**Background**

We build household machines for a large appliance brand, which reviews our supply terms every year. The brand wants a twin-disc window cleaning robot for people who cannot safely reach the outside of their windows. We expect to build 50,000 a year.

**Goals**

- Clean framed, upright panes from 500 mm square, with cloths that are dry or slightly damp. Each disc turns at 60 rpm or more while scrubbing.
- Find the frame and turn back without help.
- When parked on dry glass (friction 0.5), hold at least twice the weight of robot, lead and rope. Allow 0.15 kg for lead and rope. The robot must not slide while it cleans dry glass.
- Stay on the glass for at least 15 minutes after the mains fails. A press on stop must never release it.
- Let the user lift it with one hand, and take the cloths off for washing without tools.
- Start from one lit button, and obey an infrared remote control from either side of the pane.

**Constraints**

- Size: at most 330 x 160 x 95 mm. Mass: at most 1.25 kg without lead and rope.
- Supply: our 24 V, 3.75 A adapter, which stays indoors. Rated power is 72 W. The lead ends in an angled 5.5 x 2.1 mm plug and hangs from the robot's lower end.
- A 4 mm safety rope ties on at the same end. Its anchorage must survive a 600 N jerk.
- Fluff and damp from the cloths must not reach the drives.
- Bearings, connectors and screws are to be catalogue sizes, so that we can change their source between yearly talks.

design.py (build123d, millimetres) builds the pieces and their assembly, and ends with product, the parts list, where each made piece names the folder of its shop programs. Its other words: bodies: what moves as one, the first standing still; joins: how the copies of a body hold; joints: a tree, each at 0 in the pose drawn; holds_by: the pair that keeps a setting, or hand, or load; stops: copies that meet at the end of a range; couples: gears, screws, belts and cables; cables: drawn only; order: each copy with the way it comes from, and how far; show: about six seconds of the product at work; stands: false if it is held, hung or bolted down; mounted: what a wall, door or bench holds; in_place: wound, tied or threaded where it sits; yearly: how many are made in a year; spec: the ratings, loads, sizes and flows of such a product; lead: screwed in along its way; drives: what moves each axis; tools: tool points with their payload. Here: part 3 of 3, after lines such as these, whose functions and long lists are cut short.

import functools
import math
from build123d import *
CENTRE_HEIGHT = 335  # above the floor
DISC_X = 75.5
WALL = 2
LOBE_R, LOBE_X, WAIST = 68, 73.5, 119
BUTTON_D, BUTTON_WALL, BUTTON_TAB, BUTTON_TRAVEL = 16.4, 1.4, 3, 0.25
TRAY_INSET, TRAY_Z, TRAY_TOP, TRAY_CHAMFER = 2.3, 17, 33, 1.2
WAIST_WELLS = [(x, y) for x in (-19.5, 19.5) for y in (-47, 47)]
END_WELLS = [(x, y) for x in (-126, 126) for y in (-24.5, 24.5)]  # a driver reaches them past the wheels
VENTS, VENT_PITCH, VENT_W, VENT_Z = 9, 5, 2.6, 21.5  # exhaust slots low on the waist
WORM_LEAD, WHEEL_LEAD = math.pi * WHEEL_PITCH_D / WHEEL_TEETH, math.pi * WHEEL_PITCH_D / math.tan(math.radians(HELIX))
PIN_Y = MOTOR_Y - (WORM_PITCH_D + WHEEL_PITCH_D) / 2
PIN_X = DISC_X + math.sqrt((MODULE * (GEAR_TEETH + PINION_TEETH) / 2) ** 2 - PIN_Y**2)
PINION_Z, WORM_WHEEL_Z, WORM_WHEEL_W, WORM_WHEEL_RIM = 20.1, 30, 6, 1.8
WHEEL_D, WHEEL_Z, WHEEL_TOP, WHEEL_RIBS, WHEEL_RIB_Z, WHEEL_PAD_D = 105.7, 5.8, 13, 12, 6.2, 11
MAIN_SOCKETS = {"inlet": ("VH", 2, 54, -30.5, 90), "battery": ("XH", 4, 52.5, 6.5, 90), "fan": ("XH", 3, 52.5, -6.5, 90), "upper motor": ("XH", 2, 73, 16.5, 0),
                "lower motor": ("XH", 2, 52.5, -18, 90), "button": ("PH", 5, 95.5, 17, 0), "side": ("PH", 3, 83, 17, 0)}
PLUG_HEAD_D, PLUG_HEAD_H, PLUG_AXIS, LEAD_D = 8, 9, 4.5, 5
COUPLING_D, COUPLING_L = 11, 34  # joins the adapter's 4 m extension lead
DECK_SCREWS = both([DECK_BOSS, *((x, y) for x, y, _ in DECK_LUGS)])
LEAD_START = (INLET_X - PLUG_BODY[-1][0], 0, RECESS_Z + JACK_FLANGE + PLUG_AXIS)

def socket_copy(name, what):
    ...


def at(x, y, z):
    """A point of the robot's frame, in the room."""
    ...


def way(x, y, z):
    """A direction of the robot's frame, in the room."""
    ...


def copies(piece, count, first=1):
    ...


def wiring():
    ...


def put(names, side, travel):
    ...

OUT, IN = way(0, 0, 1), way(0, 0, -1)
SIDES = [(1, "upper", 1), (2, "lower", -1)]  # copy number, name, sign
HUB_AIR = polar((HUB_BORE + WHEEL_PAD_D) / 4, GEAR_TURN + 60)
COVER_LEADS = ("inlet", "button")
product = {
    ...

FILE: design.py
    # Discs: 16 mN m x 172 x 0.58 (greased, friction 0.08), less 0.07 N m for the felt, gives 1.5 N m at 1.14 A, and 2.3 N m at the bridges' 1.65 A.
    # Scrubbing asks 1.05 N m: 11 mN m and 0.83 A at 70 rpm, with 5 W lost in the can, which lies in the fan's exhaust.
    # Fan: 22,000 rpm gives 2,800 Pa. With 4 l/s through cloths and eye it works at 9 mN m (27 W drawn); a leaking pad takes it to its rating (44 W).
    # On the battery the discs stop and it is held at 20,600 rpm and 2,450 Pa, at which both pads bear 2.2 times the load: 23.7 W in all,
    # or 17 minutes from nine tenths of the pack's 7.4 Wh.
    "drives": [
        *[{"joint": f"{side} disc", "by": [f"Drive motor-{n}", f"Drive rotor-{n}"], "rated": 1.5, "peak": 2.3, "speed": 420, "brake": False} for n, side, _ in SIDES],
        {"joint": "fan", "by": ["Fan motor-1", "Fan rotor-1"], "rated": 0.015, "peak": 0.017, "speed": 132000, "brake": False},
    ],
    # It has no payload; its hanging lead and rope, about 0.15 kg, are not counted
    "tools": [{"on": "Pad-1", "at": at(DISC_X, 0, 0), "payload_kg": 0}],
    # Rails: VIN 24 V 3.75 A from the adapter through jack, inlet lead (VH, 10 A) and a 5 A fuse. VBAT 14.8 V 2 A from the pack through the battery lead
    # (plus, thermistor, minus) and its switch. VBUS: the higher of the two, through diodes. +5V 0.3 A from a step-down; +3V3 0.1 A from +5V.
    # Charger: a four-cell lithium chip on VIN, 0.25 A up to 16.8 V; it ends the charge and watches the thermistor by itself, and fills the pack in 2.5 hours.
    # Fan motor: three-phase bridge on VBUS, 8 A peak for the winding's 3.2 A (2.6 A rms in each wire), fan lead. Drive motors: an H-bridge each on VBUS, limited to 1.65 A, with a shunt
    # that tells the load, one pair each. Button, ring lamps and front receiver: button lead. Receiver on the glass side: side lead. Gyroscope and
    # pressure sensor: on the main board, by I2C. A press on the button stops both discs; the fan runs on, or the robot would drop.
    # A long press switches all off, but only while the gyroscope chip, which also feels gravity, shows that the robot lies flat.
    # Load on VIN, as fan + scrubbing disc + standing disc + logic + charger; the standing disc's motor only swings the body, at a quarter of the voltage:
    # cleaning 1.15 + 0.83 + 0.25 + 0.1 + 0.2 = 2.5 A (61 W); all at their ratings 1.85 + 1.14 + 0.35 + 0.1 + 0.2 = 3.6 A;
    # at a frame, with both bridges at their limit, 1.15 + 1.65 + 0.65 + 0.1 = 3.6 A, with the charger paused.
    # The controller holds the total to 3.0 A (72 W): it pauses the charger and then slows the discs, never the fan.
    # There are no brakes or encoders; the gyroscope measures the swing. An idle bridge shorts its motor. The worm alone does not lock, but passes back
    # only 2 mN m of the level body's weight, which the shorted motor's cogging and brushes hold.
    # The adapter, its extension lead, the remote control and the safety rope are left out
    "cables": [
        {"d": LEAD_D, "finish": "black rubber", "through": [["body", at(*LEAD_START), way(-1, 0, 0)], ["lower disc", at(COUPLING_L - CENTRE_HEIGHT, 0, LEAD_START[2]), way(-1, 0, 0)]]},
        *wiring(),
    ],
    "order": [
        {"put": ["Chassis-1"]},
        *[put([f"Bearing outer ring-{n}", f"Bearing inner ring-{n}"], OUT, 40) for n in (1, 2)],
        put(copies("Gear pin", 2), OUT, 40),
        put(copies("Output gear", 2), OUT, 45),
        put(copies("Thrust washer", 2), OUT, 30),
        {"group": "duct", "steps": [{"put": ["Air duct-1"]}, put(copies("Hub seal", 2), IN, 10)]},
        put(["@duct"], OUT, 35),

        *[step for n, side, s in SIDES for step in (
            {"group": f"{side} drive", "steps": [
                {"put": [f"Drive motor-{n}", f"Drive rotor-{n}"]},
                put([f"Motor plate-{n}"], way(s, 0, 0), 25),
                put(copies("Motor screw", 2, 2 * n - 1), way(s, 0, 0), 25),
                put([f"Worm-{n}"], way(s, 0, 0), 20),
                put([f"Worm bearing outer ring-{n}", f"Worm bearing inner ring-{n}"], way(s, 0, 0), 10),
                put([f"Worm clip-{n}"], way(0, -s, 0), 10)]},
            put([f"@{side} drive"], OUT, 40),
            {"group": f"{side} gear", "steps": [{"put": [f"Pinion-{n}"]}, put([f"Compound gear-{n}"], OUT, 10)]},
            # The gear slides down its pin, and twists a little as its slanted teeth enter the worm
            {"put": [f"@{side} gear"], "path": [way(0, 0, WORM_WHEEL_W / 2), way(0, 0, 35)], "lead": WHEEL_LEAD, "at": at(s * PIN_X, s * PIN_Y, WORM_WHEEL_Z)})],
        {"group": "side board", "steps": [{"put": ["Side board-1"]}, put([socket_copy("side board", "socket")], OUT, 10)]},
        put(["@side board"], OUT, 35),
        put(copies("Board screw", 2, 5), OUT, 35),
        put([socket_copy("side board", "plug")], OUT, 30),
        {"group": "deck", "steps": [{"put": ["Deck-1"]}, put(["Deck gasket-1"], IN, 15), put(["Battery pad-1"], OUT, 15)]},
        put(["@deck"], OUT, 30),
        put(copies("Deck screw", len(DECK_SCREWS)), OUT, 25),
        put(["Eye screw-1"], IN, 40),
        {"group": "impeller", "steps": [{"put": ["Impeller-1"]}, put(["Impeller shroud-1"], IN, 10)]},
        {"group": "fan", "steps": [
            {"put": ["Fan housing-1"]},
            put(["Fan motor-1", "Fan rotor-1"], OUT, 25),
            put(copies("Fan motor screw", 2), IN, 25),
            put(["@impeller"], IN, 20)]},
        put(["@fan"], OUT, 25),
        put(copies("Fan screw", 4), OUT, 40),
        {"group": "main board", "steps": [{"put": ["Main board-1"]}, put(["Pressure sensor-1"], OUT, 10), put([socket_copy(name, "socket") for name in MAIN_SOCKETS], OUT, 15)]},
        put(["@main board"], OUT, 40),
        put(copies("Board screw", 4), OUT, 40),
        put(["Pressure tube-1"], OUT, 40),
        put(["Battery-1"], OUT, 40),
        put(["Battery pad-2"], OUT, 20),
        put([socket_copy(name, "plug") for name in MAIN_SOCKETS if name not in COVER_LEADS], OUT, 30),
        {"group": "button board", "steps": [
            {"put": ["Button board-1"]},
            put(["Switch-1", "Switch plunger-1"], OUT, 10),
            put([socket_copy("button board", "socket")], IN, 10)]},
        # The cover is built with its two leads. The jack's wires are soldered and crimped first, pass through shell and nut, and then click into their plug
        {"group": "cover", "steps": [
            {"put": ["Shell-1"]},
            put(["Panel-1"], OUT, 15),
            put(["Jack-1"], OUT, 35),
            put(["Jack nut-1"], IN, 40),
            put(["Light ring-1"], IN, 55),
            put(["Button-1"], IN, 55),
            put(["Button cushion-1"], IN, 55),
            put(["@button board"], IN, 50),
            put(copies("Board screw", 2, 7), IN, 50),
            put([socket_copy("button board", "plug")], IN, 45)]},
        put([socket_copy(name, "plug") for name in COVER_LEADS], OUT, 30),
        put(["@cover"], OUT, 55),
        put(copies("Case screw", len(WAIST_WELLS + END_WELLS)), IN, 50),
        put(copies("Screw cap", 4), IN, 10),
        put(["Grille plate-1"], IN, 10),
        put(copies("Plate screw", 4), IN, 15),
        put(copies("Wheel", 2), IN, 15),
        put(copies("Wheel screw", 2), IN, 25),
        *[step for n, side, _ in SIDES for step in (
            {"group": f"{side} pad", "steps": [{"put": [f"Cleaning ring-{n}"]}, {"put": [f"Pad-{n}"], "in_place": "opened"}]},
            put([f"@{side} pad"], IN, 20))],
        # Plug and coupling are the two ends of one bought lead
        put(["DC plug-1"], OUT, 30),
        put(["Lead coupling-1"], OUT, 30),
    ],
    "show": [
        {"move": {"button": BUTTON_TRAVEL}, "seconds": 0.3},
        {"move": {"button": 0, "fan": 720}, "light": True, "seconds": 0.5},
        {"move": {"lower disc": 30, "upper disc": 360, "fan": 2520}, "seconds": 1.2, "steady": True},
        {"move": {"lower disc": -30, "upper disc": -360, "fan": 6120}, "seconds": 2.4, "steady": True},
        {"move": {"lower disc": 0, "upper disc": 0, "fan": 7920}, "seconds": 1.2, "steady": True},
    ],
    "spec": {
        "grams": 1100, "volts": 24, "watts": 72,
        # Air is drawn through each pad and its hollow hub, and leaves by the slots in the waist
        "flows": [{"of": "air", "in": at(s * (DISC_X + HUB_AIR[0]), s * HUB_AIR[1], WHEEL_TOP - WALL / 2), "out": at(0, s * (WAIST / 2 - TRAY_INSET - WALL / 2), VENT_Z + 4), "bore": 2}
                  for _, _, s in SIDES],
    },
}
